Hand-over note after a visit to a university institute that researches flight propulsion

They need a hexacopter that flies on a hydrogen fuel cell, because batteries end their measuring flights too soon. They will take 2 a year. The gas is the only load; no other payload is planned.

What they ask:
- 1.7 hours of hover on one filling. Their plan assumes 17.7 kg at take-off and 1,800 W to hover, on a 44.4 V supply. Above 25 kg they would need another permit.
- It carries their own cylinders: 9 L, 300 bar, 186 mm across, 562 mm long over the neck, about 4 kg, neck thread M18 × 1.5. Gas blown off in a fault must go upward.
- Full thrust at least 1.6 times the weight.
- If gas or fuel cell fails, three minutes of hover to get down.
- No more than 2.9 m over the turning blade tips, to suit their net.
- It leaves the lab through an 800 mm door, in parts if need be, and is rigged with hand tools.
- 300 mm clear under the body, for stubble fields.
- A gust may load any one rotor with 80 N. A bad landing counts as 3 g.
- Outdoors, in dew and spray, but not in rain.
- They will change stacks and fans between test series, so the fuel cell must open with hand tools.

Money: a selling price of about €60,000, with no more than €1,000 of tooling that only this craft uses.

Our side: we are a small job shop for precision parts. We can't cut or drill carbon fibre, for lack of dust extraction, and one fitter builds the whole craft.

---

## What the weight asks of six rotors

The parts add up to 19.5 kg, of which the bought ones make 14.2 kg before screws. Leads and gas bring it to 20.4 kg, or 200 N: 33 N for each rotor in hover. That is above the plan's 17.7 kg, so I size everything for 20.4 kg. The other load cases are 80 N at one rotor, and 3 × 200 = 600 N in a bad landing.

## Main choices

| Question | Chosen | Alternative | Why it loses |
|---|---|---|---|
| Propeller | 30 inch, on a 900 mm radius | 24 inch | Power grows as 30/24: 2.0 kW becomes 2.5 kW, more than the 2.4 kW fuel cell gives |
| | | 36 inch | With the same 138 mm between tips, the span is 3.02 m; 2.9 m is allowed |
| Cylinder | On top, fuel cell below | Between deck and fuel cell | On the same legs, its 186 mm leave about 200 mm of ground clearance; 300 mm is asked |
| Centre | Two 1.5 mm decks, 30 mm apart | One 3 mm plate | The arm's 51 N m on a strip 100 mm wide: 51,000 / (100 × 3² / 6) = 340 MPa, above the yield of 6061 |
| Transport | Arms slide out | Arms fold down | From a hinge at the rim clamp an arm reaches 703 mm, but its axis is 529 mm above ground |
| Arm tube | 25 × 23 mm | 16 × 14 mm | A gust would lift its tip 53 mm, not 13 |

The cylinder, 121 mm above the arms' plane, also roughly balances the fuel cell, which hangs about as far below it.

## Drives

At 2,800 rpm a rotor gives 60 N and takes 2.2 N m. Torque goes with thrust, so hover takes 2.2 × 33/60 = 1.2 N m, at about 2,100 rpm. The motor is rated for 1.5 N m lasting and 2.2 N m peak, and drives the propeller directly. At 100 rpm/V it makes 0.095 N m per ampere, so the controller's phase current is held to 24 A. Two 6802 bearings carry the bell. Three propellers are mirrored, so that the torques cancel.

Six rotors take 6 × 1.2 N m × 220 rad/s = 1.6 kW at the shafts, or about 2 kW from the bus at 80% efficiency.

## Arms that come off

From rotor to root clamp is 637 mm, so a gust brings 80 × 0.637 = 51 N m. The tube's section modulus is 424 mm³, which gives 120 MPa; roll-wrapped carbon stands several times that. The tube is bought ground, cut and cross-drilled, since we can't do it here.

At the rim the two decks take the moment as a couple: 51 / 0.0315 = 1.6 kN in each. Four M4 bolts at 3 kN and a friction of 0.2 hold 2.4 kN. To remove an arm, the fitter unplugs its controller, takes out the index screw, loosens four root bolts and two inner clamp screws, and draws the arm off over its leads.

## Two sources on one bus

The fuel cell gives 2,400 / 44.4 = 54 A. Full thrust takes 6 × 19 = 114 A, so two 6S packs in series sit on the same bus. They hold 2 × 22.2 × 3.3 = 146 Wh, and can also give full thrust alone. Each has a 125 A fuse and an anti-spark plug. A distribution board between the decks feeds each arm through its own 30 A fuse. Two separate 5 V converters feed the flight controller.

## Gas on top, fuel cell below

Two saddles with rubber pads carry the cylinder. A strap cinched to 100 N presses it down with about 200 N; at a friction of 0.6, two straps hold 240 N lengthwise, over five times its weight with regulator.

If one strap slackens, 120 N are left, less than the 3 × 43 = 129 N of a bad landing taken lengthwise. So a stop stands at each end: an angle of 2 mm sheet, 100 mm wide, whose hollow edge lies about 2 mm from the dome's guard. With both straps slack it takes the 129 N some 60 mm above the deck. These 7.7 N m bring 116 MPa in the angle and about 206 MPa in the deck, both below the yields of at least 160 and 240 MPa. To pass over a stop, the cylinder would have to rise 48 mm within its straps.

The neck's face lies 20 mm beyond the decks' rim, so the regulator stands in free air. Its burst disc and its 2 bar relief valve blow upward. The only gas line from it to the fuel cell is a 6 × 4 mm hose at 0.5 bar.

I buy the fuel cell as an open frame and make its enclosure, so that the institute can open it. Each fan pan comes off with four screws. For the stacks, the whole module comes down on four hanger screws. It draws air from above, through two vents in the lower deck, and blows it out round two cowls underneath. Four silicone mounts should let it bounce at about 14 Hz and roll at about 26 Hz, against the rotors' 35 to 47 Hz. By these estimates they keep vibration from its bounce, but amplify its roll in hover, since 35/26 = 1.35 is under √2. Softer or closer-set mounts must bring the roll well below 25 Hz, or below 27/√2 = 19 Hz with the larger rotors proposed at the end, before release; this is then still to be tested.

## Making two a year

The tooling limit rules out moulds. Flat parts are laser-cut, clamps milled and hollow shapes printed.

| Pieces | Material | Process | What it asks of the shape |
|---|---|---|---|
| Decks | 6061-T6, 1.5 mm | laser, edges broken on a router | flat; press nuts give the threads |
| Tube clamps, root clamps | 6061-T6 | milling | straight bores, slit last |
| Motor and controller plates, module lugs | 6061-T6, 1.5 and 3 mm | laser | flat |
| Leg sockets, skid tees | 7075-T6 | milling | slits and pinch ears |
| Module cover, hangers, cylinder stops | 5052-H32, 0.8 and 2 mm | laser and bend | bend radii |
| Saddles, trays, lid, pans, end covers, hoods | PA12 | nylon powder printing | walls mostly 1.5 mm or more, open hollows |
| Mast feet; antenna seats | 6061-T6 | milling; turning | glued sockets |
| Pads, gasket | rubber, foam | cut from sheet | flat strips and rings |
| Boards | FR4 | etched, coated | 1.6 mm thick |
| Tubes, rods, drives, gas parts, fuel cell, electronics | various | bought | stock sizes |

Arms and struts share one stock tube.

## Leads

Each arm carries a 2.5 mm² pair and a throttle lead through its tube. The bushes at its ends have a 19 mm bore, which an XT60 plug passes. The hose and the heavy lead that links the two batteries are tied under the lower deck and hang clear of its cut edges. Thin leads pass the top deck through a split rubber block.

## Order of assembly and service

1. Lower deck with nuts, leg sockets, fuses, distribution board and radios; then root and inner clamps, and the top deck, whose standoff screws also hold the cylinder's stops.
2. Arms, finished on the bench with motor and controller, slide in from the rim.
3. Legs go on loose; their pinch screws come last, when the sockets have set the line.
4. Saddles, trays, avionics and lid; then the fuel cell from below.
5. Cylinder with regulator, hose, leak test, batteries; propellers and battery plugs last.

The lid over the distribution board lies under the cylinder, so the cylinder comes off first.

## Check against the brief

| Target | Verdict |
|---|---|
| 17.7 kg | missed: 20.4 kg; carbon decks would save only about 0.4 kg, so I must ask the institute whether its plan can bear the weight |
| Below 25 kg | met: 20.4 kg |
| 1,800 W in hover | missed: about 2,000 W |
| 1.7 h | missed: 3,175 Wh / 2,000 W = 1.6 h |
| 44.4 V | met: 2 × 22.2 V |
| Their cylinder; fault gas upward | met: seats and regulator suit 186 × 562 mm and M18 × 1.5; burst disc and relief valve point up |
| Thrust 1.6 × weight | met: 360 / 200 = 1.8 |
| 3 min without the fuel cell | met on full packs: 146 Wh / 2 kW = 4.4 min to empty; 3 min take 100 Wh, so the craft must turn back before the packs hold less |
| 2.9 m over the tips | met: 2.56 m |
| 800 mm door | met: 680 mm over the skids, arms off; hex keys and a spanner rig them |
| 300 mm clear | met: 340 mm under the fan cowls |
| 80 N gust | met by calculation: 120 MPa in the arm, 2.4 kN of grip against 1.6 kN |
| 3 g landing | to be tested; I estimate 105 MPa in the decks |
| Dew and spray | to be tested; the boards are coated, lid and cable entry sealed |
| Fuel cell opens with hand tools | met: four screws free each fan pan, four more the module, and hex keys undo its cover |
| Price, tooling | not costed; stock tubes, laser, milling and printing without moulds serve it, but both sums must be worked out before release |

Hover power and flight time call for 34 inch propellers on a 1,002 mm radius: 2,000 × 30/34 = 1,765 W, or 1.8 h, and 2.87 m over the tips. They add some weight, of which 0.3 kg already takes hover past 1,800 W (1,765 × (20.7 / 20.4)^1.5 = 1,804 W), ask for more torque and longer arms, and hover at about 27 Hz, close to the 26 Hz at which the fuel cell rolls on its mounts, so hover power, full thrust, motors, the grip at the rim and the mounts must be worked out again.

These weak spots remain:
- The skids cushion little. Even at 0.3 m/s, springing legs must give v²/g = 9 mm to keep the load to three times the weight, so the autopilot must be set to land no faster. What the drawn legs give must be worked out before release, and softer feet added if it is less.
- The arms ring at about 15 Hz, which the rotors pass as they spin up. The controllers must be set to run through it quickly, and the arms' swing measured.
- Until it meets a stop, only friction holds the cylinder lengthwise, so the straps' tension matters at every change: the manual must ask for 100 N on a spring balance.
- There is no mount for a later payload.

I haven't yet put the larger rotors into the model that follows. They hold up its release: without them it lands too soon.

design.py (build123d, millimetres) builds the pieces and their assembly, and ends with product, the parts list, where each made piece names the folder of its shop programs. Its other words: bodies: what moves as one, the first standing still; joins: how the copies of a body hold; joints: a tree, each at 0 in the pose drawn; holds_by: the pair that keeps a setting, or hand, or load; cables: drawn only; order: each copy with the way it comes from, and how far; show: about six seconds of the product at work; yearly: how many are made in a year; spec: the ratings, loads, sizes and flows of such a product; drives: what moves each axis; balances: it walks, flies, swims or balances. Part 1 of 3:

FILE: design.py
"""Hydrogen fuel cell hexacopter: a 9 L cylinder on a round deck, six 30 inch rotors, the fuel cell between the legs."""

import math

from build123d import *


# ---- Screws and holes
M3, M3_CLEAR, M3_CORE, M3_COARSE = 3, 3.4, 2.5, 3.6  # the coarse clearance is for sintered nylon
M4, M4_CLEAR = 4, 4.5
M3_PRESS_NUT, M4_PRESS_NUT = 4.2, 5.4  # shanks of self-clinching nuts
PIN_D, PIN_L, PIN_WALL, PIN_SLOT, PIN_CLEAR = 3, 6, 0.6, 0.4, 3.2  # spring pin ISO 8752
LEAD_IN = 0.5

# ---- Decks and arms
ROTORS = 6
ROTOR_R = 900
ARM_Z = 529
DECK_D, DECK_T, DECK_GAP = 540, 1.5, 30  # as stiff in its plane as 2 mm of carbon laminate, which the shop can't cut
EDGE_BREAK = 0.3  # both faces of each deck, round the rim and the openings; it isn't drawn
LOWER_TOP = ARM_Z - DECK_GAP / 2
LOWER_Z = LOWER_TOP - DECK_T
UPPER_Z = ARM_Z + DECK_GAP / 2
DECK_TOP = UPPER_Z + DECK_T
TUBE_D, TUBE_PLAY = 25, 0.05  # arms and struts are one stock carbon tube, sold ground, this much under its seats
TUBE_WALL = 1
CLAMP_W, CLAMP_T, CLAMP_SPLIT, CLAMP_SCREWS = 44, 14, 0.6, 34
CLAMP_SCREW_X, PLATE_SCREW_X = 3, 4  # crosswise, so that a clamp fits either way round
CLAMP_BORE_D, CLAMP_BORE_H = 6, 3.5
CLAMP_H = (DECK_GAP - CLAMP_SPLIT) / 2
CLAMP_EDGE = 1
INNER_CLAMP_R = 115  # it leaves room to pull the arm's plug
RIM_CLAMP_R = 256
ROOT_L, ROOT_BOLT_X, INDEX_X = 32, (-10, -20), -15  # the root clamp reaches inward from the rim
ROOT_SEAT_D = TUBE_D + 0.05  # the tube slides through it until the bolts are tight
VENT_R, VENT_CORNER, SPOKE_W = (116, 232), 14, 60  # air for the fuel cell's stacks, between two arms
RELIEF_R, RELIEF = 190, (56, 30)  # a slot under each arm lightens the lower deck
TENON_L, TENON_W, TENON_PLAY = 42, 9, 0.4
BRACKET_SPAN = 104
ARM_FROM = INNER_CLAMP_R - CLAMP_T / 2
ARM_L = ROTOR_R + BRACKET_SPAN / 2 + CLAMP_T / 2 - ARM_FROM
ARM_INDEX_X, ARM_PIN_X = RIM_CLAMP_R + INDEX_X - ARM_FROM, ARM_L - CLAMP_T / 2
BUSH_HEAD, BUSH_L, BUSH_BORE, BUSH_GRIP, BUSH_RING = 1, 5, 19, 0.2, 0.4  # an XT60 plug passes its bore
STANDOFF_D, STANDOFF_GRID = 6, (80, 490)
POST_D = 8  # four posts over each leg socket share its moment between both decks
WINDOW_AT, WINDOW_L, WINDOW_W, WINDOW_CORNER = (-58, 0), 28, 24, 5
ENTRY_LIP, ENTRY_LAP = 1, 2  # a rubber block seals the window round its leads
ENTRY_WAYS = {"serial": (-60, 6, 2), "telemetry": (-54, 6, 2.5), "throttles": (-48, 4, 3.5), "receiver": (-68, -4, 2.5), "feed 1": (-60, -6, 2.5), "feed 2": (-52, -6, 2.5)}
OPENING_AT, OPENING_W, OPENING_L, OPENING_CORNER = (16, 0), 86, 130, 12  # under the cylinder, over the distribution board and its plugs
LID_RIM, LID_H, LID_T, LID_EAR, LID_EAR_T, LID_SCREWS = 10, 5, 1.5, 9, 3, (114, 76)
GASKET_W, GASKET_T, GASKET_GROOVE = 5, 3, (6, 2)  # the foam is squeezed by a third
LEAD_GROMMET, BUS_GROMMET = (8, 5, 12, 1.8, 1.5), (40, 32, 48, 2.2, 2)  # hole, bore, flange, lip, groove
LEAD_HOLES = [(-74, 42), (80, -64)]

# ---- Motor bracket and speed controller
BRACKET_L = 120
BRACKET_CORNER = 2
MOTOR_PLATE_T = 3
BRACKET_WINDOW_X, BRACKET_WINDOW = 40, (18, 20)
ESC_L, ESC_W, ESC_H = 78, 42, 17
ESC_SCREWS, ESC_THREAD, ESC_WINDOW, ESC_THROTTLE_Y = (66, 34), 8, (56, 24), -12
ESC_RIBS, ESC_RIB_PITCH = 3, 4.5
ESC_LEAD_Z = LOWER_Z - 9
PHASE_PITCH, BULLET_D, BULLET_L = 8, 5, 20
PHASE_LANES = (-20, -16, 20)  # where the phase leads pass the tube

# ---- Motor
MOTOR_Z = UPPER_Z + MOTOR_PLATE_T
MOTOR_D, MOTOR_H, MOTOR_SEAT_H = 94, 32, 35
MOTOR_PCD, MOTOR_THREAD = 40, 6
MOTOR_FOOT_D, MOTOR_SKIRT_D, MOTOR_BASE_H = 48, 80, 8
BEARING_BORE, BEARING_D, BEARING_W = 15, 24, 5  # 6802
BEARING_Z = (2, 21.5)
BEARING_TUBE_D = 30
STATOR_D, STATOR_H, STATOR_Z, SLOTS = 86, 10, 16, 36
YOKE_D, TOOTH_W, SHOE_T, COIL_T = 64, 2.6, 1.5, 1.4
AIR_GAP, MAGNET_T, MAGNET_W, POLES = 0.3, 2.2, 5, 42
RING_Z, BELL_T = 13, 3
SEAT_D, PILOT_D, PROP_PCD, PROP_THREAD = 36, 10, 23, 7
PHASE_Z = 6

# ---- Propeller, 30 x 10.5 inch
HUB_L, HUB_W, HUB_H = 48, 30, 8
HUB_HOLE, HUB_SINK_D, HUB_SINK_H = 3.2, 6, 3  # the screws' heads lie flush in the hub
# radius, leading edge, trailing edge, height of each, thickness, share of aerofoil in the section
BLADE = [*[(r, -HUB_W / 2, HUB_W / 2, HUB_H / 2, HUB_H / 2, HUB_H, 0) for r in (HUB_L / 2, 32, 40)], (50, -16, 18, 4.5, 2, 7.8, 0.15), (60, -17, 24, 6, -4, 7.6, 0.5),
         (74, -18, 32, 7.5, -11, 7.4, 0.85), (90, -19, 40, 9, -14, 7, 1), (110, -21, 47, 9.5, -13, 6.5, 1), (132, -22, 50, 10, -11, 6, 1),
         (162, -22, 51, 10, -8, 5.5, 1), (200, -22, 47, 10, -4.5, 5, 1), (240, -21, 41, 10, -1, 4.5, 1), (280, -20, 34, 10, 2, 4, 1),
         (320, -18, 26, 11, 5, 3.5, 1), (348, -16, 21, 12, 7.5, 3, 1), (365, -14, 18, 12.5, 9, 2.5, 1), (375, -10, 16, 12.5, 9.5, 2, 1),
         (381, -3, 15, 12, 10, 1.5, 1)]
CAMBER, NOSE, TRAILING_EDGE = 0.04, 0.04, 0.8  # the first two as shares of the chord
PARKED = (93, 90)  # the anticlockwise and the clockwise propellers, from their arms

# ---- Legs
SKID_X, SKID_D, SKID_L = 325, 16, 600
CAP_D, CAP_L, CAP_END, CAP_GROOVES, CAP_GROOVE_PITCH = 30, 40, 6, 3, 9
CAP_GRIP, CAP_RING = 0.6, 0.3
SKID_Z = CAP_D / 2
STRUT_Y, SPLAY, STRUT_L = 54, 15, 497
STRUT_RUN = (LOWER_Z - SKID_Z) / math.cos(math.radians(SPLAY))
SOCKET_X = SKID_X - STRUT_RUN * math.sin(math.radians(SPLAY))
BARREL_D = 30
EAR_T, SLIT, SAW_D = 10, 1, 50
EAR_HOLE, EAR_TIP = 21, 25.5
TEE_L, TEE_RUN_D, TEE_RING_D, TEE_RING_L = 72, 28, 25, 5
TEE_H, TEE_BRANCH_D, TEE_FLOOR = 40, 27, 10
TEE_BLEND, TEE_ROOT = 2, 3.5  # a ball mill and an end mill leave these
TEE_EAR_L, TEE_EAR_HOLE, TEE_EAR_TIP = 8, 18, 22
TEE_JAW_X, TEE_JAW_HOLE, TEE_JAW_TIP, TEE_SPOT_D = 19, 14, 18, 6  # a cross slit frees the jaws of each end
TEE_SCREW_X = (TEE_JAW_X + TEE_L / 2 - TEE_RING_L) / 2
TEE_RUN_SAW, TEE_BRANCH_SAW = (42, 17.5), (27, 44)  # where the slitting saw's centre stops
EAR_ROOT, EAR_CORNER = 5.5, 2
SOCKET_L, SOCKET_FLANGE_T, SOCKET_FLANGE, SOCKET_CORNER = 42, 11, (32, 54), 6
SOCKET_FLOOR = STRUT_RUN - TEE_FLOOR - STRUT_L
SOCKET_SCREWS, WING_T, WING_ROOT = (18, 42), 6, 16
SOCKET_HOLE_Z, SOCKET_SAW = 6, (32, 5)  # up from the barrel's mouth

# ---- Cylinder and saddles
TANK_Z, TANK_D, TANK_STRAIGHT, TANK_DOME = 650, 186, 400, 72
GUARD_T, LINER_T, WRAP_T, LINER_INSET = 3, 2.5, 8.5, 6
NECK_D, NECK_END, NECK_THREAD, NECK_THREAD_L = 32, 290, 18, 25  # M18 x 1.5
SEAL_CORD, SEAL_SEAT_D, SEAL_SEAT_H = 2.5, 22, 3  # O-ring 18 x 2.5 in the neck's mouth, squeezed by a fifth
SADDLE_Y, SADDLE_W, SADDLE_FOOT_L, SADDLE_FOOT_T = 163, 40, 72, 3
SADDLE_AXIS = TANK_Z - DECK_TOP
CRADLE_T, FLANK = 4, ((SADDLE_FOOT_L / 2, 8), (58, 17))  # corners of a web's flank, below the horn
HORN_ROOT, HORN_X, HORN_Z, HORN_T, HORN_BAR, HORN_W = 75, 94, 39, 7, 5, 38
CHEEK_X, CHEEK_Z = 86, 57  # the strap lies in the notch between two cheeks
SADDLE_SCREWS, DRIVER_D = (56, 18), 7
PAD_T, PAD_W, PAD_ARC = 2, 36, 96  # two straps at 100 N and the rubber's friction hold the cylinder lengthwise against 5 g
TANK_STRAP_W, STRAP_T, STRAP_SLOT, STRAP_PLAY = 25, 1.2, 3, 2  # straps
STRAP_X, NOTCH_W = 84, TANK_STRAP_W + 2 * STRAP_PLAY
STRAP_WINDOW, STRAP_RING, STRAP_LAP = 42, (4, 31, 9), 45  # the strap's way under the cradle, its ring, and the degrees that it folds back
STOP_W, STOP_T, STOP_H, STOP_BEND, STOP_CORNER = 100, 2, 65, 2, 5
STOP_HEEL, STOP_REACH, STOP_HOLLOW = 8, 20, 50  # inward and outward from its screws; the hollow's radius lets the dome slip 2 mm

# ---- Fuel cell module: an open-frame unit in its enclosure; origin in the middle of its top
CELL_TOP = 465
CELL_W, CELL_L, CELL_H = 200, 436, 113
COVER_T, COVER_BEND, SHELL_T, CASE_PLAY = 0.8, 1, 1.5, 0.2
CELL_INSIDE = CELL_W - 2 * (COVER_T + CASE_PLAY)
CELL_END_W, CELL_END_T, CELL_END_H, CELL_POST, END_GROOVE = 206, 20, 76, 16, (2, 0.6)
END_PANEL_TOP, END_PANEL_H, END_SCREW_PITCH, END_SINK = 14, 58, 20, (6.5, 5)
END_VENTS, END_VENT_D, END_VENT_PITCH, END_VENT_Z = 12, 5, 14, -7
CELL_BAND_H, CELL_WAIST_L, CELL_WAIST_IN, PAN_H, PAN_SCREWS, WAIST_SCREW_Z = 14, 56, 8, 56, (180, 124), -66
BAND_LIP, BAND_LAP, BAND_GUARD, PAN_WINDOW, PAN_PAD, RIB_H = 1, 2.5, 2, (150, 30), (10, 3), 3
BAND_W, COVER_RELIEF = CELL_W + 2 * (CASE_PLAY + BAND_LIP), BAND_GUARD + CASE_PLAY
COVER_H, PAN_TOP, PAN_L = CELL_H - CELL_BAND_H + BAND_LAP, PAN_H - CELL_H, (CELL_L - CELL_WAIST_L) / 2
FAN_Y, COWL_D, COWL_H, FAN_D, FAN_H = 135, 166, 12, 154, 30
COWL_SLOTS, COWL_SLOT_W, FAN_Z = 12, 34, 2 - CELL_H
BULGE_X, BULGE_FROM, BULGE_Z, BULGE_H = 149, 106, -68, 40
PURGE_Z, PURGE_D, PURGE_VALVE_L = -53, 6, 16
STACK_W, STACK_L, STACK_H, STACK_Y, STACK_CELLS = 170, 168, 56, 130, 28
INLET, INLET_CORNER, CONVERTER_INLET = (144, 154), 4, (90, 8)
CONVERTER_L, RAIL_T, FRAME_POST_D, FRAME_THREAD, FRAME_TAB_L, SPIDER = 70, 4, 6, 8, 10, (5, 3)
RAIL_W, RAIL_X = (CELL_INSIDE - STACK_W) / 2, (CELL_INSIDE + STACK_W) / 4
PANEL_X, PANEL_Y, PANEL_W, PANEL_L, PANEL_H = 73, -32, 42, 28, 16  # two socket boxes, reached through the hangers' windows
SERIAL_PORT_X, PACK_PORT_X, SENSOR_PORT_X, SWITCH_PORT_X, GAS_PORT_X = -64, 80, 57, 68, 85
SIGNAL_PORT, PORT_DEPTH, GAS_INLET_D, GAS_INLET_L = (8, 5), 2, 12, 12
MOUNT_X, MOUNT_Y, MOUNT_D, MOUNT_H, MOUNT_STUD, MOUNT_PLATE = 116, 90, 15, 20, 10, 1.5
LUG_T, LUG_W, LUG_END, LUG_HEEL, LUG_SCREW_PITCH = 3, 24, 8, 5, 12
MOUNT_Z = CELL_TOP - MOUNT_H
HANGER_X, HANGER_L, HANGER_T, HANGER_BEND, HANGER_FLANGE = 129, 210, 2, 2, 22
HANGER_H = LOWER_Z - MOUNT_Z + HANGER_T
HANGER_SCREW_X, HANGER_WINDOW, HANGER_CORNER = 142, (150, 44), 8

# ---- Regulator, screwed into the cylinder's neck, in free air beyond the deck's rim
REGULATOR_W, REGULATOR_L, SIDE_PORT_Z, GAS_BORE = 32, 34, 18, 2
REGULATOR_STAGES, OUTLET_Z, OUTLET_END = ((30, 58), (24, 72), (12, 82)), 77, 18
VENT_END, SENSOR_END, FILL_END = 44, 52, 38
RELIEF_VALVE_D, RELIEF_VALVE_BORE, RELIEF_VALVE_SEAT, RELIEF_VALVE_END = 9, 4, 12, 26  # it opens at 2 bar, and guards hose and stacks if a stage leaks
SPINDLE_D, SPINDLE_OUT, KNOB_D, KNOB_L = 10, 8, 24, 12
HOSE_D, HOSE_TIE_Y = 6, -240

# ---- On the deck
BATTERY_X, BATTERY_Y, BATTERY_W, BATTERY_L, BATTERY_H, BATTERY_EDGE = 188, 10, 43, 144, 33, 2
TRAY_FLOOR, TRAY_H, TRAY_WALL, TRAY_PLAY, TRAY_LUG, TRAY_LUG_T = 4, 7, 2.5, 1, (67, 28), 3
TRAY_SCREWS, BATTERY_STRAP_W, STRAP_GROOVE = 58, 16, 1.5
TRAY_POCKET, TRAY_POCKET_H, TRAY_POCKET_Y, TRAY_POCKET_PITCH = (35, 11), 2.6, 44, 21  # they keep the leg posts' screws from the battery
MAIN_LEAD_D, BATTERY_LEAD_Z, BATTERY_SLEEVE = 6.3, 29, 2  # 8 AWG
AS150, AS150_PITCH, AS150_NOSE, AS150_GRIP = (27, 13, 1), 14, 10, 13  # Amass AS150U: length, width and wall, and its two poles
AS150_Y, AS150_PLAY, AS150_DEPTH, AS150_FLANGE, AS150_SCREWS = 118, 0.6, 24, (48, 15, 6), 38  # its panel socket
XT60, XT60_PITCH, XT60_NOSE = (15.5, 8.1, 0.8), 7.2, 7.7  # Amass XT60
XT60_BODY, XT60_GRIP, XT60_PIN, XT60_HOLE, PLUG_GRIP = 5.5, 13, 2, 2.7, 0.02
DROP, LINK_Y, LINK_TIE_X = (40, 24), 140, 63  # the battery's leads pass the lower deck, and one lead links the two packs
FUSE_X, FUSE_L, FUSE_W, FUSE_H, FUSE_BASE = 131, 56, 22, 20, 9
FUSE_LUG, FUSE_LUG_T, FUSE_SCREWS = 9, 3, 36
PILOT_AT, PILOT_W, PILOT_L, PILOT_H = (-91, 72), 58, 104, 13
FOAM_L, FOAM_W, FOAM_T, FOAM_PITCH = 50, 24, 3, 68
PILOT_PORT_Z = DECK_TOP + FOAM_T + 5
MAST_X, MAST_Y, MAST_D, MAST_L, GLUE_PLAY = 150, 162, 6, 130, 0.2
FOOT_SCREW_R, FOOT_TOE_W, FOOT_T, FOOT_BOSS_D, FOOT_H, FOOT_BLEND = 19, 9, 3, 12, 18, 2
SIGNAL_LEAD_D, MAST_TIE_Z = 2.5, (46, 104)
TIE_W, TIE_T, TIE_HEAD, TIE_SPAN = 2.5, 1, (5, 4.7, 3.6), 6.4
TIE_CREST, RIM_SAG = 7, 26  # under the lower deck, hose and leads touch it only in their ties, and hang clear of its cut edges
LOOM_Y, LOOM_TIE_X = 104, 20  # the far antenna's lead is tied to the deck under the cylinder
ANTENNA_SEAT_D, ANTENNA_SEAT_T, ANTENNA_BOSS_D, ANTENNA_BOSS_H = 36, 2, 11, 10
ANTENNA_D, ANTENNA_H, ANTENNA_STUB = 54, 13, 48
ANTENNA_Z = DECK_TOP + FOOT_T + MAST_L + ANTENNA_SEAT_T
BOARD_T, SPACER_H, BOARD_HOLE = 1.6, 5, 3.2
POWER_AT, POWER_R, POWER_LUGS, POWER_LUG_R = (-108, -48), 31, 12, 4.5
POWER_OUT_X, POWER_OUT_Y, POWER_IN_X, POWER_IN_Y = 8, 32.5, 30.5, (7.5, -3.6)  # mouths of its sockets
BUS_R, BUS_SIDES, BUS_SCREW_R, BUS_IN_PITCH, BUS_WIRE_HOLE = 55, 12, 49, 17, 5.4
BUS_Z = LOWER_TOP + SPACER_H
BUS_TOP = BUS_Z + BOARD_T
BUS_INNER_R, BUS_PILOT_ANGLE, BUS_FEED_ANGLES = 27, 90, (245, 205)  # three upright sockets
RADIO_AT, RADIO = (-188, 160), (28, 52, 12, 80)  # the aerial's place; width, length, height, aerial
RECEIVER_AT, RECEIVER = (188, -160), (22, 44, 10, 60)
AERIAL_INSET, AERIAL_HOLE = 8, 9  # the aerials hang through the lower deck, in sight of the ground
SWITCH_AT, SWITCH_HOLE = (150, -110), 6.2
SWITCH_BUSH_D, SWITCH_BUSH_H, SWITCH_CASE, SWITCH_PIVOT, SWITCH_THROW = 6, 9, (13.2, 7.9, 9.7), 6.9, 25
SWITCH_TAGS = (0, -4.7)

LOW = (Align.CENTER, Align.CENTER, Align.MIN)
HIGH = (Align.CENTER, Align.CENTER, Align.MAX)
CUT = Mode.SUBTRACT
FLIP = Rot(180, 0, 0)
OUTWARD = Plane((0, 0, 0), (0, -1, 0), (1, 0, 0)).location  # a plug along the arm, its minus pole toward -y


def polar(r, angle):
    return r * math.cos(math.radians(angle)), r * math.sin(math.radians(angle))


def grid(dx, dy, at=(0, 0)):
    return [(at[0] + sx * dx / 2, at[1] + sy * dy / 2) for sx in (1, -1) for sy in (1, -1)]


def at(points, z, turn=Location()):
    return [Pos(x, y, z) * turn for x, y in points]


def turned(points, angle):
    c, s = polar(1, angle)
    return [(x * c - y * s, x * s + y * c, *rest) for x, y, *rest in points]


ARM_ANGLES = [360 / ROTORS * k for k in range(ROTORS)]


def on_arms(points):
    return [p for angle in ARM_ANGLES for p in turned(points, angle)]


def clamp_holes(*radii):
    """The screws that close a clamp."""
    return [(r + side * CLAMP_SCREW_X, side * CLAMP_SCREWS / 2) for r in radii for side in (1, -1)]


def plate_holes(*radii):
    """The screws that hold a plate or deck on a clamp."""
    return [(r - side * PLATE_SCREW_X, side * CLAMP_SCREWS / 2) for r in radii for side in (1, -1)]


def on_ends(out):
    """The end covers' screws, so far beyond the module's ends."""
    return [Rot(0, 0, turn) * Location((x, CELL_L / 2 + out, z), (-90, 0, 0)) for turn in (0, 180) for x, z in END_HOLES]


def on_waist(out):
    return [Rot(0, 0, turn) * Location((WAIST_X + out, 0, WAIST_SCREW_Z), (0, 90, 0)) for turn in (0, 180)]


def upside_down(points):
    return [(x, -y) for x, y in points]


def tie_holes(*ties):
    reach = (TIE_SPAN + math.sqrt(M3_CLEAR ** 2 - TIE_W ** 2)) / 2
    return [(x + dx, y + dy) for x, y, heading in ties for dx, dy in turned([(0, reach), (0, -reach)], heading)]


MOTOR_HOLES = [polar(MOTOR_PCD / 2, 45 + 90 * k) for k in range(4)]
PROP_HOLES = [polar(PROP_PCD / 2, 45 + 90 * k) for k in range(4)]
BRACKET_HOLES = plate_holes(-BRACKET_SPAN / 2, BRACKET_SPAN / 2)
STANDOFFS = grid(*STANDOFF_GRID)
SOCKET_HOLES = [p for at in grid(2 * SOCKET_X, 2 * STRUT_Y) for p in grid(*SOCKET_SCREWS, at)]
HANGER_HOLES = grid(2 * HANGER_SCREW_X, 2 * MOUNT_Y)
ROOT_BOLTS = [(x, side * CLAMP_SCREWS / 2) for x in ROOT_BOLT_X for side in (1, -1)]
ROOT_HOLES = on_arms([(RIM_CLAMP_R + x, y) for x, y in ROOT_BOLTS])
LID_HOLES = grid(*LID_SCREWS, OPENING_AT)
BUS_HOLES = [polar(BUS_SCREW_R, 180 / BUS_SIDES + 120 * k) for k in range(3)]
BUS_INLETS = grid(BUS_IN_PITCH, BUS_IN_PITCH)  # plus from the packs and from the module, then minus likewise
POWER_BOARD_HOLES = [polar(POWER_R, 45 + 90 * k) for k in range(4)]
POWER_HOLES = [(POWER_AT[0] + x, POWER_AT[1] + y) for x, y in POWER_BOARD_HOLES]
SADDLE_HOLES = [p for side in (1, -1) for p in grid(*SADDLE_SCREWS, (0, side * SADDLE_Y))]
TRAY_HOLES = [(side * BATTERY_X + k * TRAY_SCREWS / 2, BATTERY_Y) for side in (1, -1) for k in (1, -1)]
AS150_AT = [(side * BATTERY_X, AS150_Y) for side in (1, -1)]
AS150_EARS = [(side * AS150_SCREWS / 2, 0) for side in (1, -1)]
AS150_HOLES = [(x + dx, y + dy) for x, y in AS150_AT for dx, dy in AS150_EARS]
FUSE_AT = [(side * FUSE_X, AS150_Y) for side in (1, -1)]
FUSE_LUGS = [(side * FUSE_SCREWS / 2, (FUSE_W + FUSE_LUG) / 2) for side in (1, -1)]
FUSE_HOLES = [(x + dx, y + dy) for x, y in FUSE_AT for dx, dy in FUSE_LUGS]
LOOM_TIES = [(side * LOOM_TIE_X, LOOM_Y, 0) for side in (1, -1)]  # place, and the lead's heading
LINK_TIES = [(side * LINK_TIE_X, LINK_Y, 0) for side in (1, -1)]
HOSE_TIE, SENSOR_TIE = (GAS_PORT_X, HOSE_TIE_Y, 90), (SENSOR_PORT_X, HOSE_TIE_Y, 90)
FOOT_TOES = [polar(FOOT_SCREW_R, 90 * k) for k in range(4)]
FOOT_HOLES = [(side * MAST_X + x, MAST_Y + y) for side in (1, -1) for x, y in FOOT_TOES]
LUG_SCREWS = [(RAIL_X - MOUNT_X, side * LUG_SCREW_PITCH / 2) for side in (1, -1)]  # from the mount
LUG_HOLES = [p for x, y in LUG_SCREWS for p in grid(2 * (MOUNT_X + x), 2 * (MOUNT_Y + y))]
PAN_HOLES = [p for side in (1, -1) for p in grid(*PAN_SCREWS, (0, side * FAN_Y))]
PAN_SEAT_Z, WAIST_X = PAN_PAD[1] - CELL_H, CELL_W / 2 - CELL_WAIST_IN
END_HOLES = [p for k in (1, 3) for p in grid(CELL_END_W - CELL_POST, k * END_SCREW_PITCH, (0, -CELL_END_H / 2))]  # x and z
TOP_NUT_HOLES = SADDLE_HOLES + TRAY_HOLES + FOOT_HOLES + POWER_HOLES + LID_HOLES
LOWER_NUT_HOLES = BUS_HOLES + FUSE_HOLES
DECK_SCREW_HOLES = on_arms(plate_holes(INNER_CLAMP_R)) + STANDOFFS


# ======== Frame


def opening(grow=0):
    """The service opening of the top deck, about its own middle."""
    with BuildSketch() as outline:
        RectangleRounded(OPENING_W + 2 * grow, OPENING_L + 2 * grow, OPENING_CORNER + grow)
    return outline.sketch


def deck_outline():
    """What both decks have alike."""
    with BuildSketch() as outline:
        Circle(DECK_D / 2)
        with PolarLocations(RIM_CLAMP_R, ROTORS):
            SlotOverall(TENON_L + TENON_PLAY, TENON_W + TENON_PLAY, rotation=90, mode=CUT)
        with Locations(*DECK_SCREW_HOLES):
            Circle(M3_CLEAR / 2, mode=CUT)
        with Locations(*SOCKET_HOLES, *ROOT_HOLES):
            Circle(M4_CLEAR / 2, mode=CUT)
    return outline.sketch


def make_top_deck():
    outline, middle = deck_outline(), opening()
    with BuildPart() as deck:
        with BuildSketch():
            add(outline)
            with Locations(WINDOW_AT):
                RectangleRounded(WINDOW_L, WINDOW_W, WINDOW_CORNER, mode=CUT)
            with Locations(OPENING_AT):
                add(middle, mode=CUT)
            with Locations(*AS150_AT):
                RectangleRounded(AS150[0] + AS150_PLAY, AS150[1] + AS150_PLAY, LEAD_IN, mode=CUT)
            with Locations(*AS150_HOLES, *tie_holes(*LOOM_TIES)):
                Circle(M3_CLEAR / 2, mode=CUT)
            with Locations(*TOP_NUT_HOLES):
                Circle(M3_PRESS_NUT / 2, mode=CUT)
            with Locations(SWITCH_AT):
                Circle(SWITCH_HOLE / 2, mode=CUT)
        extrude(amount=DECK_T)
    return deck.part


def vents():
    with BuildSketch() as outline:
        Circle(VENT_R[1])
        Circle(VENT_R[0], mode=CUT)
        with PolarLocations(DECK_D / 4, ROTORS):
            Rectangle(DECK_D / 2, SPOKE_W, mode=CUT)
        sectors = outline.faces().sort_by(Axis.X)
        add(sectors[:2] + sectors[-2:], mode=CUT)  # the legs and the hangers stand on these
        fillet(outline.vertices(), VENT_CORNER)
    return outline.sketch


def make_lower_deck():
    outline, air = deck_outline(), vents()
    with BuildPart() as deck:
        with BuildSketch():
            add(outline)
            Circle(BUS_GROMMET[0] / 2, mode=CUT)
            with Locations(*LEAD_HOLES):
                Circle(LEAD_GROMMET[0] / 2, mode=CUT)
            add(air, mode=CUT)
            with PolarLocations(RELIEF_R, ROTORS):
                SlotOverall(*RELIEF, mode=CUT)
            with Locations(*AS150_AT):
                SlotOverall(*DROP, mode=CUT)
            with Locations(RADIO_AT, RECEIVER_AT):
                Circle(AERIAL_HOLE / 2, mode=CUT)
            with Locations(*on_arms(clamp_holes(INNER_CLAMP_R))):
                Circle(CLAMP_BORE_D / 2, mode=CUT)  # the clamps' screws go in here
            with Locations(*tie_holes(*LINK_TIES, HOSE_TIE, SENSOR_TIE)):
                Circle(M3_CLEAR / 2, mode=CUT)
            with Locations(*LOWER_NUT_HOLES):
                Circle(M3_PRESS_NUT / 2, mode=CUT)
            with Locations(*HANGER_HOLES):
                Circle(M4_PRESS_NUT / 2, mode=CUT)
        extrude(amount=DECK_T)
    return deck.part


def make_service_lid():
    """It keeps the water that runs off the cylinder from the distribution board"""
    outside, inside = opening(LID_RIM), opening()
    groove = [opening((LID_RIM + side * GASKET_GROOVE[0]) / 2) for side in (1, -1)]
    with BuildPart() as lid:
        extrude(outside, amount=LID_H)
        chamfer(lid.faces().sort_by(Axis.Z)[-1].edges(), 1)
        with BuildSketch():
            with GridLocations(0, LID_SCREWS[1], 1, 2):
                SlotCenterToCenter(LID_SCREWS[0], LID_EAR)
        extrude(amount=LID_EAR_T)
        with BuildSketch():
            add(inside)
            with GridLocations(0, OPENING_L / 4, 1, 3):
                Rectangle(OPENING_W, LID_T, mode=CUT)  # ribs
            Rectangle(LID_T, OPENING_L, mode=CUT)
        extrude(amount=LID_H - LID_T, mode=CUT)
        with BuildSketch():
            add(groove[0])
            add(groove[1], mode=CUT)
        extrude(amount=GASKET_GROOVE[1], mode=CUT)
        with Locations(*grid(*LID_SCREWS)):
            Hole(M3_COARSE / 2, LID_EAR_T)
    return lid.part


def make_lid_gasket():
    """At its free thickness."""
    outside, inside = [opening((LID_RIM + side * GASKET_W) / 2) for side in (1, -1)]
    with BuildPart() as gasket:
        with BuildSketch():
            add(outside)
            add(inside, mode=CUT)
        extrude(amount=GASKET_T)
    return gasket.part


def tube(d, length):
    with BuildPart() as piece:
        with BuildSketch():
            Circle((d - TUBE_PLAY) / 2)
            Circle(d / 2 - TUBE_WALL, mode=CUT)
        extrude(amount=length)
    return piece.part


def make_arm():
    """Its supplier cuts and drills it. The index screw and the pin enter its wall, and keep the motor upright."""
    with BuildPart() as arm:
        with BuildSketch(Plane.YZ):
            Circle((TUBE_D - TUBE_PLAY) / 2)
            Circle(TUBE_D / 2 - TUBE_WALL, mode=CUT)
        extrude(amount=ARM_L)
        with Locations(Location((ARM_INDEX_X, 0, 0), (-90, 0, 0)), Location((ARM_PIN_X, 0, 0))):
            Cylinder(PIN_CLEAR / 2, TUBE_D, align=HIGH, mode=CUT)
    return arm.part


def make_arm_bush():
    """It keeps the leads off the tube's mouth, which bears on z = 0."""
    r = TUBE_D / 2 - TUBE_WALL + BUSH_GRIP / 2
    with BuildPart() as bush:
        Cylinder(r, BUSH_L, align=HIGH)
        chamfer(bush.edges().group_by(Axis.Z)[0], LEAD_IN)
        Cylinder(TUBE_D / 2 - LEAD_IN, BUSH_HEAD, align=LOW)
        fillet(bush.edges().group_by(Axis.Z)[-1], BUSH_HEAD / 2)
        with Locations((0, 0, -0.3 * BUSH_L), (0, 0, -0.7 * BUSH_L)):
            Torus(r - BUSH_RING / 2, 1.5 * BUSH_RING)  # gripping rings
        Hole(BUSH_BORE / 2, BUSH_L)
    return bush.part


def clamp_profile():
    """Half a tube clamp, seen along the tube: its back on y = 0, its seat open upward."""
    with BuildSketch() as profile:
        Rectangle(CLAMP_W, CLAMP_H, align=(Align.CENTER, Align.MIN))
        chamfer(profile.vertices().group_by(Axis.Y)[-1], CLAMP_EDGE)
        with Locations((0, DECK_GAP / 2)):
            Circle(TUBE_D / 2, mode=CUT)
    return profile.sketch


def clamp_half():
    with BuildPart() as half:
        extrude(Plane.YZ * clamp_profile(), amount=CLAMP_T / 2, both=True)
        with Locations(*[Location((side * CLAMP_T / 2, 0, DECK_GAP / 2), (0, side * 90, 0)) for side in (1, -1)]):
            Cone(TUBE_D / 2, TUBE_D / 2 + LEAD_IN, LEAD_IN, align=HIGH, mode=CUT)
    return half.part


def make_clamp_base():
    half = clamp_half()
    with BuildPart() as base:
        add(half)
        with Locations(*at(clamp_holes(0), 0, FLIP)):
            CounterBoreHole(M3_CLEAR / 2, CLAMP_BORE_D / 2, CLAMP_BORE_H, DECK_GAP)
        with Locations(*plate_holes(0)):
            Hole(M3 / 2, DECK_GAP)
        Hole(PIN_D / 2, DECK_GAP)
    return base.part


def make_clamp_cap():
    half = clamp_half()
    with BuildPart() as cap:
        add(half)
        with Locations(*upside_down(clamp_holes(0) + plate_holes(0))):
            Hole(M3 / 2, DECK_GAP)
    return cap.part


def make_root_clamp():
    """One block from deck to deck, with a tenon in each; four bolts through both decks hold it and draw its slit shut."""
    with BuildPart() as clamp:
        with Locations(((CLAMP_T - ROOT_L) / 2, 0)):
            Box(ROOT_L, CLAMP_W, DECK_GAP, align=LOW)
        with BuildSketch(Plane.XY.offset(-DECK_T)):
            SlotOverall(TENON_L, TENON_W, rotation=90)
        extrude(amount=DECK_GAP + 2 * DECK_T)
        levels = clamp.edges().group_by(Axis.Z)
        chamfer(levels[0] + levels[-1], LEAD_IN)
        with Locations(Location((CLAMP_T / 2, 0, DECK_GAP / 2), (0, 90, 0))):
            CounterSinkHole(ROOT_SEAT_D / 2, ROOT_SEAT_D / 2 + LEAD_IN, ROOT_L, 90)
        with Locations((0, CLAMP_W / 2, DECK_GAP / 2)):
            Box(2 * ROOT_L, CLAMP_W, SLIT, mode=CUT)
        with Locations(*ROOT_BOLTS):
            Hole(M4_CLEAR / 2, DECK_GAP)
        with Locations(Location((INDEX_X, 0, DECK_GAP / 2), (-90, 0, 0))):
            Cylinder(M3 / 2, CLAMP_W, align=HIGH, mode=CUT)  # a screw enters the tube's wall here, and keeps the motor upright
    return clamp.part


def make_motor_plate():
    with BuildPart() as plate:
        with BuildSketch():
            RectangleRounded(BRACKET_L, CLAMP_W, BRACKET_CORNER)
            Circle(BEARING_D / 2, mode=CUT)
            with GridLocations(2 * BRACKET_WINDOW_X, 0, 2, 1):
                RectangleRounded(*BRACKET_WINDOW, 2 * BRACKET_CORNER, mode=CUT)
            with Locations(*MOTOR_HOLES):
                Circle(M4_CLEAR / 2, mode=CUT)
            with Locations(*BRACKET_HOLES):
                Circle(M3_CLEAR / 2, mode=CUT)
        extrude(amount=MOTOR_PLATE_T)
    return plate.part


def make_controller_plate():
    with BuildPart() as plate:
        with BuildSketch():
            RectangleRounded(BRACKET_L, CLAMP_W, BRACKET_CORNER)
            RectangleRounded(*ESC_WINDOW, 2 * BRACKET_CORNER, mode=CUT)  # the rotor's air cools the controller's lid
            with Locations(*BRACKET_HOLES, *grid(*ESC_SCREWS)):
                Circle(M3_CLEAR / 2, mode=CUT)
            with Locations(*clamp_holes(-BRACKET_SPAN / 2, BRACKET_SPAN / 2)):
                Circle(CLAMP_BORE_D / 2, mode=CUT)  # the clamps' screws go in here
        extrude(amount=DECK_T)
    return plate.part


# ======== Legs


def eared(body, tip=EAR_TIP, root=EAR_ROOT):
    """An outline with a pinch ear toward +x."""
    with BuildSketch() as outline:
        add(body)
        Rectangle(tip, EAR_T, align=(Align.MIN, Align.CENTER))
        fillet(outline.vertices().group_by(Axis.X)[-1], EAR_CORNER)
        fillet([v for v in outline.vertices() if abs(abs(v.Y) - EAR_T / 2) < 0.01 and 0 < v.X < tip - EAR_CORNER - 1], root)
    return outline.sketch


def barrel_outline():
    with BuildSketch() as barrel:
        Circle(BARREL_D / 2)
    return eared(barrel.sketch)


def flange_outline():
    with BuildSketch() as flange:
        RectangleRounded(*SOCKET_FLANGE, SOCKET_CORNER)
    return eared(flange.sketch)


def make_leg_socket():
    """Along the strut; the origin lies on the deck's underside."""
    deck = Plane.XY.rotated((0, SPLAY, 0))
    with BuildPart() as socket:
        extrude(Plane.XY.offset(-SOCKET_FLANGE_T) * flange_outline(), amount=2 * SOCKET_FLANGE_T)
        split(bisect_by=deck, keep=Keep.BOTTOM)
        extrude(Plane.XY.offset(-SOCKET_L) * barrel_outline(), amount=SOCKET_L - SOCKET_FLANGE_T)
        with Locations((0, 0, -SOCKET_FLOOR)):
            Cylinder(TUBE_D / 2, SOCKET_L, align=HIGH, mode=CUT)
        with Locations((0, 0, -SOCKET_L)):
            Cone(TUBE_D / 2 + LEAD_IN, TUBE_D / 2, LEAD_IN, align=LOW, mode=CUT)
        with Locations(deck):
            with Locations(*[(0, side * (WING_ROOT + SOCKET_FLANGE_T), -WING_T) for side in (1, -1)]):
                Box(2 * BARREL_D, 2 * SOCKET_FLANGE_T, SOCKET_L, align=HIGH, mode=CUT)  # two wings, flat for the screws' heads
            with Locations(*grid(*SOCKET_SCREWS)):
                Cylinder(M4_CLEAR / 2, WING_T, align=HIGH, mode=CUT)
        with Locations(Location((SOCKET_SAW[0], 0, SOCKET_SAW[1] - SOCKET_L), (-90, 0, 0))):
            Cylinder(SAW_D / 2, SLIT, mode=CUT)
        with Locations(Location((EAR_HOLE, 0, SOCKET_HOLE_Z - SOCKET_L), (-90, 0, 0))):
            Cylinder(M3 / 2, EAR_T, align=HIGH, mode=CUT)
            Cylinder(M3_CLEAR / 2, EAR_T, align=LOW, mode=CUT)
    return socket.part


def tee_outline(d, tip):
    with BuildSketch() as ring:
        Circle(d / 2)
    return eared(ring.sketch, tip, TEE_ROOT)


def make_skid_tee():
    """The skid runs along x, the strut along z. The branch is a thin sleeve, barely wider than the strut; a low ridge on each end takes its pinch screw."""
    jaws, mouth, shoulder = tee_outline(TEE_RUN_D, TEE_JAW_TIP), tee_outline(TEE_BRANCH_D, TEE_EAR_TIP), TEE_L / 2 - TEE_RING_L
    with BuildPart() as tee:
        Cylinder(TEE_RUN_D / 2, 2 * TEE_JAW_X, rotation=(0, 90, 0))
        Cylinder(TEE_BRANCH_D / 2, TEE_H - TEE_EAR_L, align=LOW)
        fillet(tee.edges().filter_by(GeomType.BSPLINE), TEE_BLEND)
        Cylinder(TEE_RING_D / 2, TEE_L, rotation=(0, 90, 0))
        with GridLocations(2 * TEE_JAW_X - SLIT, 0, 2, 1):
            Box(SLIT, 2 * TEE_RUN_D, TEE_JAW_TIP, align=LOW, mode=CUT)
        extrude(Plane.XY.offset(TEE_H - TEE_EAR_L) * Rot(0, 0, 90) * mouth, amount=TEE_EAR_L)
        for side in (1, -1):
            extrude(Plane((side * shoulder, 0, 0), (0, 0, 1), (side, 0, 0)) * jaws, amount=TEE_JAW_X - shoulder)
        Cylinder(SKID_D / 2, TEE_L, rotation=(0, 90, 0), mode=CUT)
        with Locations((0, 0, TEE_FLOOR)):
            Cylinder(TUBE_D / 2, TEE_H, align=LOW, mode=CUT)
        with Locations((0, 0, TEE_H)):
            Cone(TUBE_D / 2, TUBE_D / 2 + LEAD_IN, LEAD_IN, align=HIGH, mode=CUT)
        for side in (1, -1):
            with Locations(Location((side * TEE_L / 2, 0, 0), (0, side * 90, 0))):
                Cone(SKID_D / 2, SKID_D / 2 + LEAD_IN, LEAD_IN, align=HIGH, mode=CUT)
            with Locations(Location((side * TEE_RUN_SAW[0], 0, TEE_RUN_SAW[1]), (-90, 0, 0))):
                Cylinder(SAW_D / 2, SLIT, mode=CUT)
            with Locations(Location((side * TEE_SCREW_X, 0, TEE_JAW_HOLE), (-90, 0, 0))):
                Cylinder(M3 / 2, EAR_T, align=HIGH, mode=CUT)
                Cylinder(M3_CLEAR / 2, EAR_T, align=LOW, mode=CUT)
                with Locations((0, 0, EAR_T / 2)):
                    Cylinder(TEE_SPOT_D / 2, EAR_T, align=LOW, mode=CUT)
        with Locations(Location((0, *TEE_BRANCH_SAW), (0, 90, 0))):
            Cylinder(SAW_D / 2, SLIT, mode=CUT)
        with Locations(Location((0, TEE_EAR_HOLE, TEE_H - TEE_EAR_L / 2), (0, 90, 0))):
            Cylinder(M3 / 2, EAR_T, align=HIGH, mode=CUT)
            Cylinder(M3_CLEAR / 2, EAR_T, align=LOW, mode=CUT)
    return tee.part


def make_strut():
    return tube(TUBE_D, STRUT_L)


def make_skid():
    return tube(SKID_D, SKID_L)


def make_skid_cap():
    """The tube's end bears on z = 0."""
    with BuildPart() as cap:
        with Locations((0, 0, CAP_END)):
            Cylinder(CAP_D / 2, CAP_L, align=HIGH)
        fillet(cap.edges().filter_by(GeomType.CIRCLE), 3)
        Cylinder((SKID_D - CAP_GRIP) / 2, CAP_L, align=HIGH, mode=CUT)
        with Locations(*[(0, 0, CAP_END - CAP_L / 2 + CAP_GROOVE_PITCH * (k - 1)) for k in range(CAP_GROOVES)]):
            Torus(CAP_D / 2 + 0.3, 1.5, mode=CUT)
            Torus((SKID_D - CAP_GRIP) / 2 + 2 * CAP_RING, 3 * CAP_RING)  # gripping rings
    return cap.part


# ======== Drives


def make_motor_base():
    top = BEARING_Z[1] + BEARING_W
    with BuildPart() as base:
        with BuildSketch(Plane.XZ):
            Polygon((0, 0), (MOTOR_FOOT_D / 2, 0), (MOTOR_SKIRT_D / 2, MOTOR_BASE_H), (MOTOR_SKIRT_D / 2, MOTOR_BASE_H + 2), (MOTOR_SKIRT_D / 2 - 2, MOTOR_BASE_H + 2),
                    (MOTOR_FOOT_D / 2, MOTOR_BASE_H - 1), (BEARING_TUBE_D / 2, MOTOR_BASE_H - 1), (BEARING_TUBE_D / 2, top), (0, top), align=None)
        revolve(axis=Axis.Z)
        with PolarLocations((MOTOR_FOOT_D + MOTOR_SKIRT_D) / 4, 7, 45, 315):
            Cylinder(5.5, 3 * MOTOR_BASE_H, mode=CUT)  # cooling air
        with Locations((MOTOR_SKIRT_D / 2 - 5, 0, PHASE_Z)):
            Box(10, 3 * PHASE_PITCH, 6)  # outlet of the three leads
        Cylinder(BEARING_D / 2 - 1.5, top, align=LOW, mode=CUT)
        Cylinder(BEARING_D / 2, BEARING_Z[0] + BEARING_W, align=LOW, mode=CUT)
        with Locations((0, 0, BEARING_Z[1])):
            Cylinder(BEARING_D / 2, BEARING_W, align=LOW, mode=CUT)
        with Locations(*MOTOR_HOLES):
            Cylinder(M4 / 2, MOTOR_THREAD, align=LOW, mode=CUT)
    return base.part


def make_motor_stator():
    with BuildPart() as stator:
        with BuildSketch(Plane.XY.offset(STATOR_Z)):
            Circle(STATOR_D / 2)
            Circle(STATOR_D / 2 - SHOE_T, mode=CUT)
            with PolarLocations(STATOR_D / 2, SLOTS, 180 / SLOTS):
                Rectangle(3 * SHOE_T, SHOE_T, mode=CUT)  # slot openings
            with PolarLocations((STATOR_D + YOKE_D) / 4 - 1, SLOTS):
                Rectangle((STATOR_D - YOKE_D) / 2, TOOTH_W)
            Circle(YOKE_D / 2)
            with PolarLocations((YOKE_D + BEARING_TUBE_D) / 4 - 0.5, 6):
                Circle(5.5, mode=CUT)
            Circle(BEARING_TUBE_D / 2, mode=CUT)
        extrude(amount=STATOR_H)
    return stator.part


def make_motor_windings():
    length, middle = (STATOR_D - YOKE_D) / 2 - SHOE_T - 1, (STATOR_D + YOKE_D) / 4 - SHOE_T / 2
    with BuildPart() as coils:
        with Locations((0, 0, STATOR_Z + STATOR_H / 2)):
            with PolarLocations(middle, SLOTS):
                Box(length, TOOTH_W + 2 * COIL_T, STATOR_H + 2 * COIL_T)
                Box(length, TOOTH_W, STATOR_H, mode=CUT)
        with BuildSketch(Plane.XY.offset(STATOR_Z - 2 * COIL_T)):
            Circle(middle)
            Circle(middle - 3, mode=CUT)
        extrude(amount=1.5 * COIL_T)  # the links between the coils
    return coils.part


def make_motor_magnet_ring():
    inside = STATOR_D / 2 + AIR_GAP
    with BuildPart() as ring:
        with BuildSketch(Plane.XY.offset(RING_Z)):
            Circle(MOTOR_D / 2)
            Circle(inside + MAGNET_T, mode=CUT)
        extrude(amount=MOTOR_H - BELL_T - RING_Z)
        with Locations((0, 0, STATOR_Z + STATOR_H / 2)):
            with PolarLocations(inside + MAGNET_T / 2 + 0.1, POLES):
                Box(MAGNET_T + 0.2, MAGNET_W, STATOR_H + 2)
    return ring.part


def make_motor_bell():
    top, shaft = BEARING_Z[1] + BEARING_W, BEARING_BORE / 2 - 0.02
    with BuildPart() as bell:
        with BuildSketch(Plane.XZ):
            Polygon((3, 0.5), (shaft + 1.5, 0.5), (shaft + 1.5, BEARING_Z[0] - 0.05), (shaft, BEARING_Z[0] - 0.05), (shaft, top + 0.05), (shaft + 1.5, top + 0.05), (shaft + 1.5, top + 0.5),
                    (SEAT_D / 2, top + 0.5), (SEAT_D / 2 + 3, MOTOR_H - 1.5), (MOTOR_D / 2 - 3, MOTOR_H - 1.5), (MOTOR_D / 2 - 3, MOTOR_H - BELL_T), (MOTOR_D / 2, MOTOR_H - BELL_T),
                    (MOTOR_D / 2, MOTOR_H - 1), (MOTOR_D / 2 - 1, MOTOR_H), (SEAT_D / 2, MOTOR_H), (SEAT_D / 2, MOTOR_SEAT_H), (PILOT_D / 2, MOTOR_SEAT_H),
                    (PILOT_D / 2, MOTOR_SEAT_H + 4), (PILOT_D / 2 - LEAD_IN, MOTOR_SEAT_H + 4 + LEAD_IN), (3, MOTOR_SEAT_H + 4 + LEAD_IN), align=None)
        revolve(axis=Axis.Z)  # cover, propeller seat, pilot, hollow shaft and its retaining ring
        with Locations(*[(x, y, MOTOR_SEAT_H) for x, y in PROP_HOLES]):
            Cylinder(M3 / 2, PROP_THREAD, align=HIGH, mode=CUT)
    return bell.part


def make_motor_bearing():
    with BuildPart() as bearing:
        Cylinder(BEARING_D / 2, BEARING_W, align=LOW)
        Cylinder(BEARING_BORE / 2, BEARING_W, align=LOW, mode=CUT)
        for z in (0, BEARING_W):
            with BuildSketch(Plane.XY.offset(z)):
                Circle(BEARING_D / 2 - 1.2)
                Circle(BEARING_BORE / 2 + 1.2, mode=CUT)
            extrude(amount=0.3, both=True, mode=CUT)  # shields
    return bearing.part


def blade_section(r, lead, trail, lead_z, trail_z, thick, foil):
    """From the flat bar of the hub to a cambered aerofoil: back, nose, face and trailing edge."""
    def point(u, side):
        half = foil * (1.2 * thick * (1 - u) + TRAILING_EDGE / 2) * math.sqrt(u) + (1 - foil) * thick / 2
        line = lead_z + (trail_z - lead_z) * u + foil * CAMBER * (trail - lead) * 4 * u * (1 - u)
        return Vector(r, lead + (trail - lead) * u, line + side * half)

    shares = [foil * NOSE + (1 - foil * NOSE) * (k / 6) ** 2 for k in range(7)]
    back, face = [[point(u, side) for u in shares] for side in (1, -1)]
    curves = [Edge.make_spline(points, parameters=list(range(len(points)))) for points in (back[::-1], [back[0], point(0, 0), face[0]], face)]
    return Wire([*curves, Edge.make_line(face[-1], back[-1])])

def make_propeller_cw():
    blade = Solid.make_loft([blade_section(*row) for row in BLADE])
    with BuildPart() as propeller:
        Box(HUB_L, HUB_W, HUB_H, align=LOW)
        with PolarLocations(0, 2):
            add(blade)
        Hole(PILOT_D / 2 + 0.02, HUB_H)
        with Locations(*at(PROP_HOLES, HUB_H)):
            CounterBoreHole(HUB_HOLE / 2, HUB_SINK_D / 2, HUB_SINK_H, HUB_H)
    return propeller.part


def make_propeller_ccw():
    """The mirrored half of a matched pair: three rotors turn the other way, so that the torques cancel"""
    other = make_propeller_cw()
    with BuildPart() as propeller:
        add(other)
        mirror(about=Plane.XZ, mode=Mode.REPLACE)
    return propeller.part


def make_speed_controller():
    """Its top lies on z = 0; the supply and the throttle plug in at its outer end."""
    mouth = keyed_outline(*XT60)
    with BuildPart() as case:
        with BuildSketch():
            RectangleRounded(ESC_L, ESC_W, 2)
        extrude(amount=-ESC_H)
        with Locations(*[(0, side * ESC_W / 2, -ESC_RIB_PITCH * (k + 1) + 0.5) for k in range(ESC_RIBS) for side in (1, -1)]):
            Box(ESC_L, 2, 1.5, mode=CUT)
        with Locations((0, 0, -ESC_H)):
            with GridLocations(0, 5, 1, 7):
                Box(ESC_L, 2.5, 6, mode=CUT)  # cooling fins
        extrude(Pos(ESC_L / 2, 0, ESC_LEAD_Z - LOWER_Z) * OUTWARD * mouth, amount=-XT60_NOSE - LEAD_IN, mode=CUT)  # XT60 socket
        with Locations((ESC_L / 2, ESC_THROTTLE_Y, ESC_LEAD_Z - LOWER_Z)):
            Box(4 * PORT_DEPTH, 4, 4.5, mode=CUT)  # JST GH socket
        with Locations(*grid(*ESC_SCREWS)):
            Cylinder(M3 / 2, ESC_THREAD, align=HIGH, mode=CUT)
    return case.part


def make_phase_terminal():
    with BuildPart() as bullet:
        Cylinder(BULLET_D / 2, BULLET_L, align=LOW)
        chamfer(bullet.edges().group_by(Axis.Z)[-1], LEAD_IN)
    return bullet.part


# ======== Hydrogen


def capsule(r, straight, dome):
    """Half the section of a vessel along y."""
    with BuildSketch() as section:
        Rectangle(2 * r, straight)
        with GridLocations(0, straight, 1, 2):
            Ellipse(r, dome)
        split(bisect_by=Plane.YZ)
    return section.sketch


def tank_section(layer):
    """0 over the guards, 1 under them, 2 over the liner, 3 the gas."""
    r, inset = TANK_D / 2, (0, GUARD_T, WRAP_T, WRAP_T + LINER_T)[layer]
    return capsule(r - inset, TANK_STRAIGHT - 2 * LINER_INSET * (layer > 1), TANK_DOME - inset)


def make_cylinder_liner():
    outside, inside = tank_section(2), tank_section(3)
    with BuildPart() as liner:
        with BuildSketch():
            add(outside)
            Rectangle(NECK_D / 2, NECK_END, align=(Align.MIN, Align.MAX))
            add(inside, mode=CUT)
            Rectangle(NECK_THREAD / 2, NECK_END, align=(Align.MIN, Align.MAX), mode=CUT)
            with Locations((0, -NECK_END)):
                Polygon((0, 0), (SEAL_SEAT_D / 2 + LEAD_IN / 2, 0), (SEAL_SEAT_D / 2, LEAD_IN), (SEAL_SEAT_D / 2, SEAL_SEAT_H), (0, SEAL_SEAT_H), align=None, mode=CUT)
        revolve(axis=Axis.Y)
        chamfer(liner.edges().group_by(Axis.Y)[0].sort_by(SortBy.LENGTH)[-1], 1.5)
    return liner.part


def make_cylinder_wrap():
    outside, inside = tank_section(1), tank_section(2)
    with BuildPart() as wrap:
        with BuildSketch():
            add(outside)
            Rectangle(TANK_D / 2, TANK_STRAIGHT, align=(Align.MIN, Align.CENTER))
            add(inside, mode=CUT)
            Rectangle(NECK_D / 2, NECK_END, align=(Align.MIN, Align.MAX), mode=CUT)
        revolve(axis=Axis.Y)
    return wrap.part


def dome_guard(opening):
    """The impact cap over one end of the cylinder."""
    with BuildPart() as guard:
        with BuildSketch():
            Ellipse(TANK_D / 2, TANK_DOME)
            Ellipse(TANK_D / 2 - GUARD_T, TANK_DOME - GUARD_T, mode=CUT)
            with Locations((opening / 2, 0)):
                Rectangle(TANK_D, TANK_D, align=(Align.MIN, Align.MIN), mode=Mode.INTERSECT)
        revolve(axis=Axis.Y)
    return guard.part


def make_shoulder_guard():
    return dome_guard(NECK_D)


def make_foot_guard():
    return dome_guard(0)


def make_neck_seal():
    with BuildPart() as ring:
        Torus((NECK_THREAD + SEAL_CORD) / 2, SEAL_CORD / 2)
    return ring.part


def make_saddle():
    """A cradle between two webs. Each horn is a notched bracket: two pointed cheeks, a ledge between them, and a bar outside the strap's slot."""
    seat = TANK_D / 2 + PAD_T
    with BuildPart() as saddle:
        with BuildSketch(Plane.XZ):
            Polygon((0, 0), (SADDLE_FOOT_L / 2, 0), *FLANK, (HORN_ROOT, HORN_Z), (CHEEK_X, HORN_Z), (CHEEK_X, CHEEK_Z), (0, CHEEK_Z), align=None)
            mirror(about=Plane.YZ)
            with Locations((0, SADDLE_AXIS)):
                Circle(seat, mode=CUT)
        extrude(amount=SADDLE_W / 2, both=True)
        with BuildSketch(Plane.XZ):
            with Locations((0, SADDLE_FOOT_T)):
                Rectangle(2 * HORN_X, HORN_Z - SADDLE_FOOT_T, align=(Align.CENTER, Align.MIN))
            with Locations((0, SADDLE_AXIS)):
                Circle(seat + CRADLE_T, mode=CUT)
            with Locations((0, HORN_Z + HORN_T)):
                Rectangle(2 * HORN_X, CHEEK_Z, align=(Align.CENTER, Align.MIN))
        extrude(amount=NOTCH_W / 2, both=True, mode=CUT)  # the strap's way under the cradle, and the notches
        with BuildSketch(Plane.XY.offset(HORN_Z)):
            RectangleRounded(2 * HORN_X, HORN_W, HORN_BAR - 1)
            Rectangle(2 * STRAP_X, HORN_W, mode=CUT)
        extrude(amount=HORN_T)
        with BuildSketch(Plane.XY.offset(HORN_Z)):
            Rectangle(2 * (HORN_X - HORN_BAR), NOTCH_W)
            Rectangle(2 * STRAP_X, NOTCH_W, mode=CUT)
        extrude(amount=HORN_T, mode=CUT)
        Box(STRAP_WINDOW, NOTCH_W, SADDLE_FOOT_T, align=LOW, mode=CUT)
        with Locations(*grid(*SADDLE_SCREWS)):
            Hole(M3_COARSE / 2, SADDLE_FOOT_T)
            with Locations((0, 0, SADDLE_FOOT_T)):
                Cylinder(DRIVER_D / 2, HORN_Z, align=LOW, mode=CUT)
    return saddle.part


def make_saddle_pad():
    """About the cylinder's axis."""
    with BuildPart() as pad:
        with BuildSketch(Plane.XZ):
            Circle(TANK_D / 2 + PAD_T)
            Circle(TANK_D / 2, mode=CUT)
            Polygon((0, 0), polar(2 * TANK_D, -90 - PAD_ARC / 2), polar(2 * TANK_D, -90 + PAD_ARC / 2), align=None, mode=Mode.INTERSECT)
        extrude(amount=PAD_W / 2, both=True)
    return pad.part


def tangent(x, y, r, side):
    """Where a line from a point touches a circle about the origin."""
    return polar(r, math.degrees(math.atan2(y, x) + side * math.acos(r / math.hypot(x, y))))


def make_cylinder_strap():
    """A closed loop: over the cylinder, down through the horns and under the cradle. Its tail goes through its ring and is pressed back on it."""
    r, cradle, horn = TANK_D / 2, TANK_D / 2 + PAD_T + CRADLE_T, HORN_Z - SADDLE_AXIS
    corners = [tangent(STRAP_X, horn, cradle, -1), (STRAP_X, horn), (STRAP_X, horn + HORN_T), tangent(STRAP_X, horn + HORN_T, r, 1)]
    left = [(-x, y) for x, y in reversed(corners)]
    with BuildSketch() as inside:
        with BuildLine():
            Polyline(*corners)
            ThreePointArc(corners[-1], (0, r), left[0])
            Polyline(*left)
            ThreePointArc(left[-1], (0, -cradle), corners[0])
        make_face()
    with BuildPart() as strap:
        with BuildSketch(Plane.XZ):
            Circle(r + 2 * STRAP_T)
            Polygon((0, 0), polar(TANK_D, 0), polar(TANK_D, STRAP_LAP), align=None, mode=Mode.INTERSECT)
            offset(inside.sketch, STRAP_T, mode=Mode.ADD)
            add(inside.sketch, mode=CUT)
        extrude(amount=TANK_STRAP_W / 2, both=True)
        with Locations((r, 0, 0)):
            Box(*STRAP_RING, align=(Align.MIN, Align.CENTER, Align.CENTER))
    return strap.part


def make_cylinder_stop():
    """An angle on the top deck, with its screws on y = 0. If the straps slacken, the cylinder's dome meets its hollow edge."""
    with BuildPart() as stop:
        with BuildSketch(Plane.YZ) as section:
            Polygon((-STOP_HEEL, 0), (STOP_REACH, 0), (STOP_REACH, STOP_H), (STOP_REACH - STOP_T, STOP_H), (STOP_REACH - STOP_T, STOP_T), (-STOP_HEEL, STOP_T), align=None)
            for corner, r in (((STOP_REACH, 0), STOP_BEND + STOP_T), ((STOP_REACH - STOP_T, STOP_T), STOP_BEND)):
                fillet([v for v in section.vertices() if math.dist((v.X, v.Y), corner) < 0.01], r)
        extrude(amount=STOP_W / 2, both=True)
        fillet(stop.edges().filter_by(Axis.Z).group_by(Axis.Y)[0] + stop.edges().filter_by(Axis.Y).group_by(Axis.Z)[-1], STOP_CORNER)
        with Locations((0, 0, SADDLE_AXIS)):
            Cylinder(STOP_HOLLOW, 4 * STOP_REACH, rotation=(90, 0, 0), mode=CUT)
        with GridLocations(STANDOFF_GRID[0], 0, 2, 1):
            Hole(M3_CLEAR / 2, STOP_T)
    return stop.part
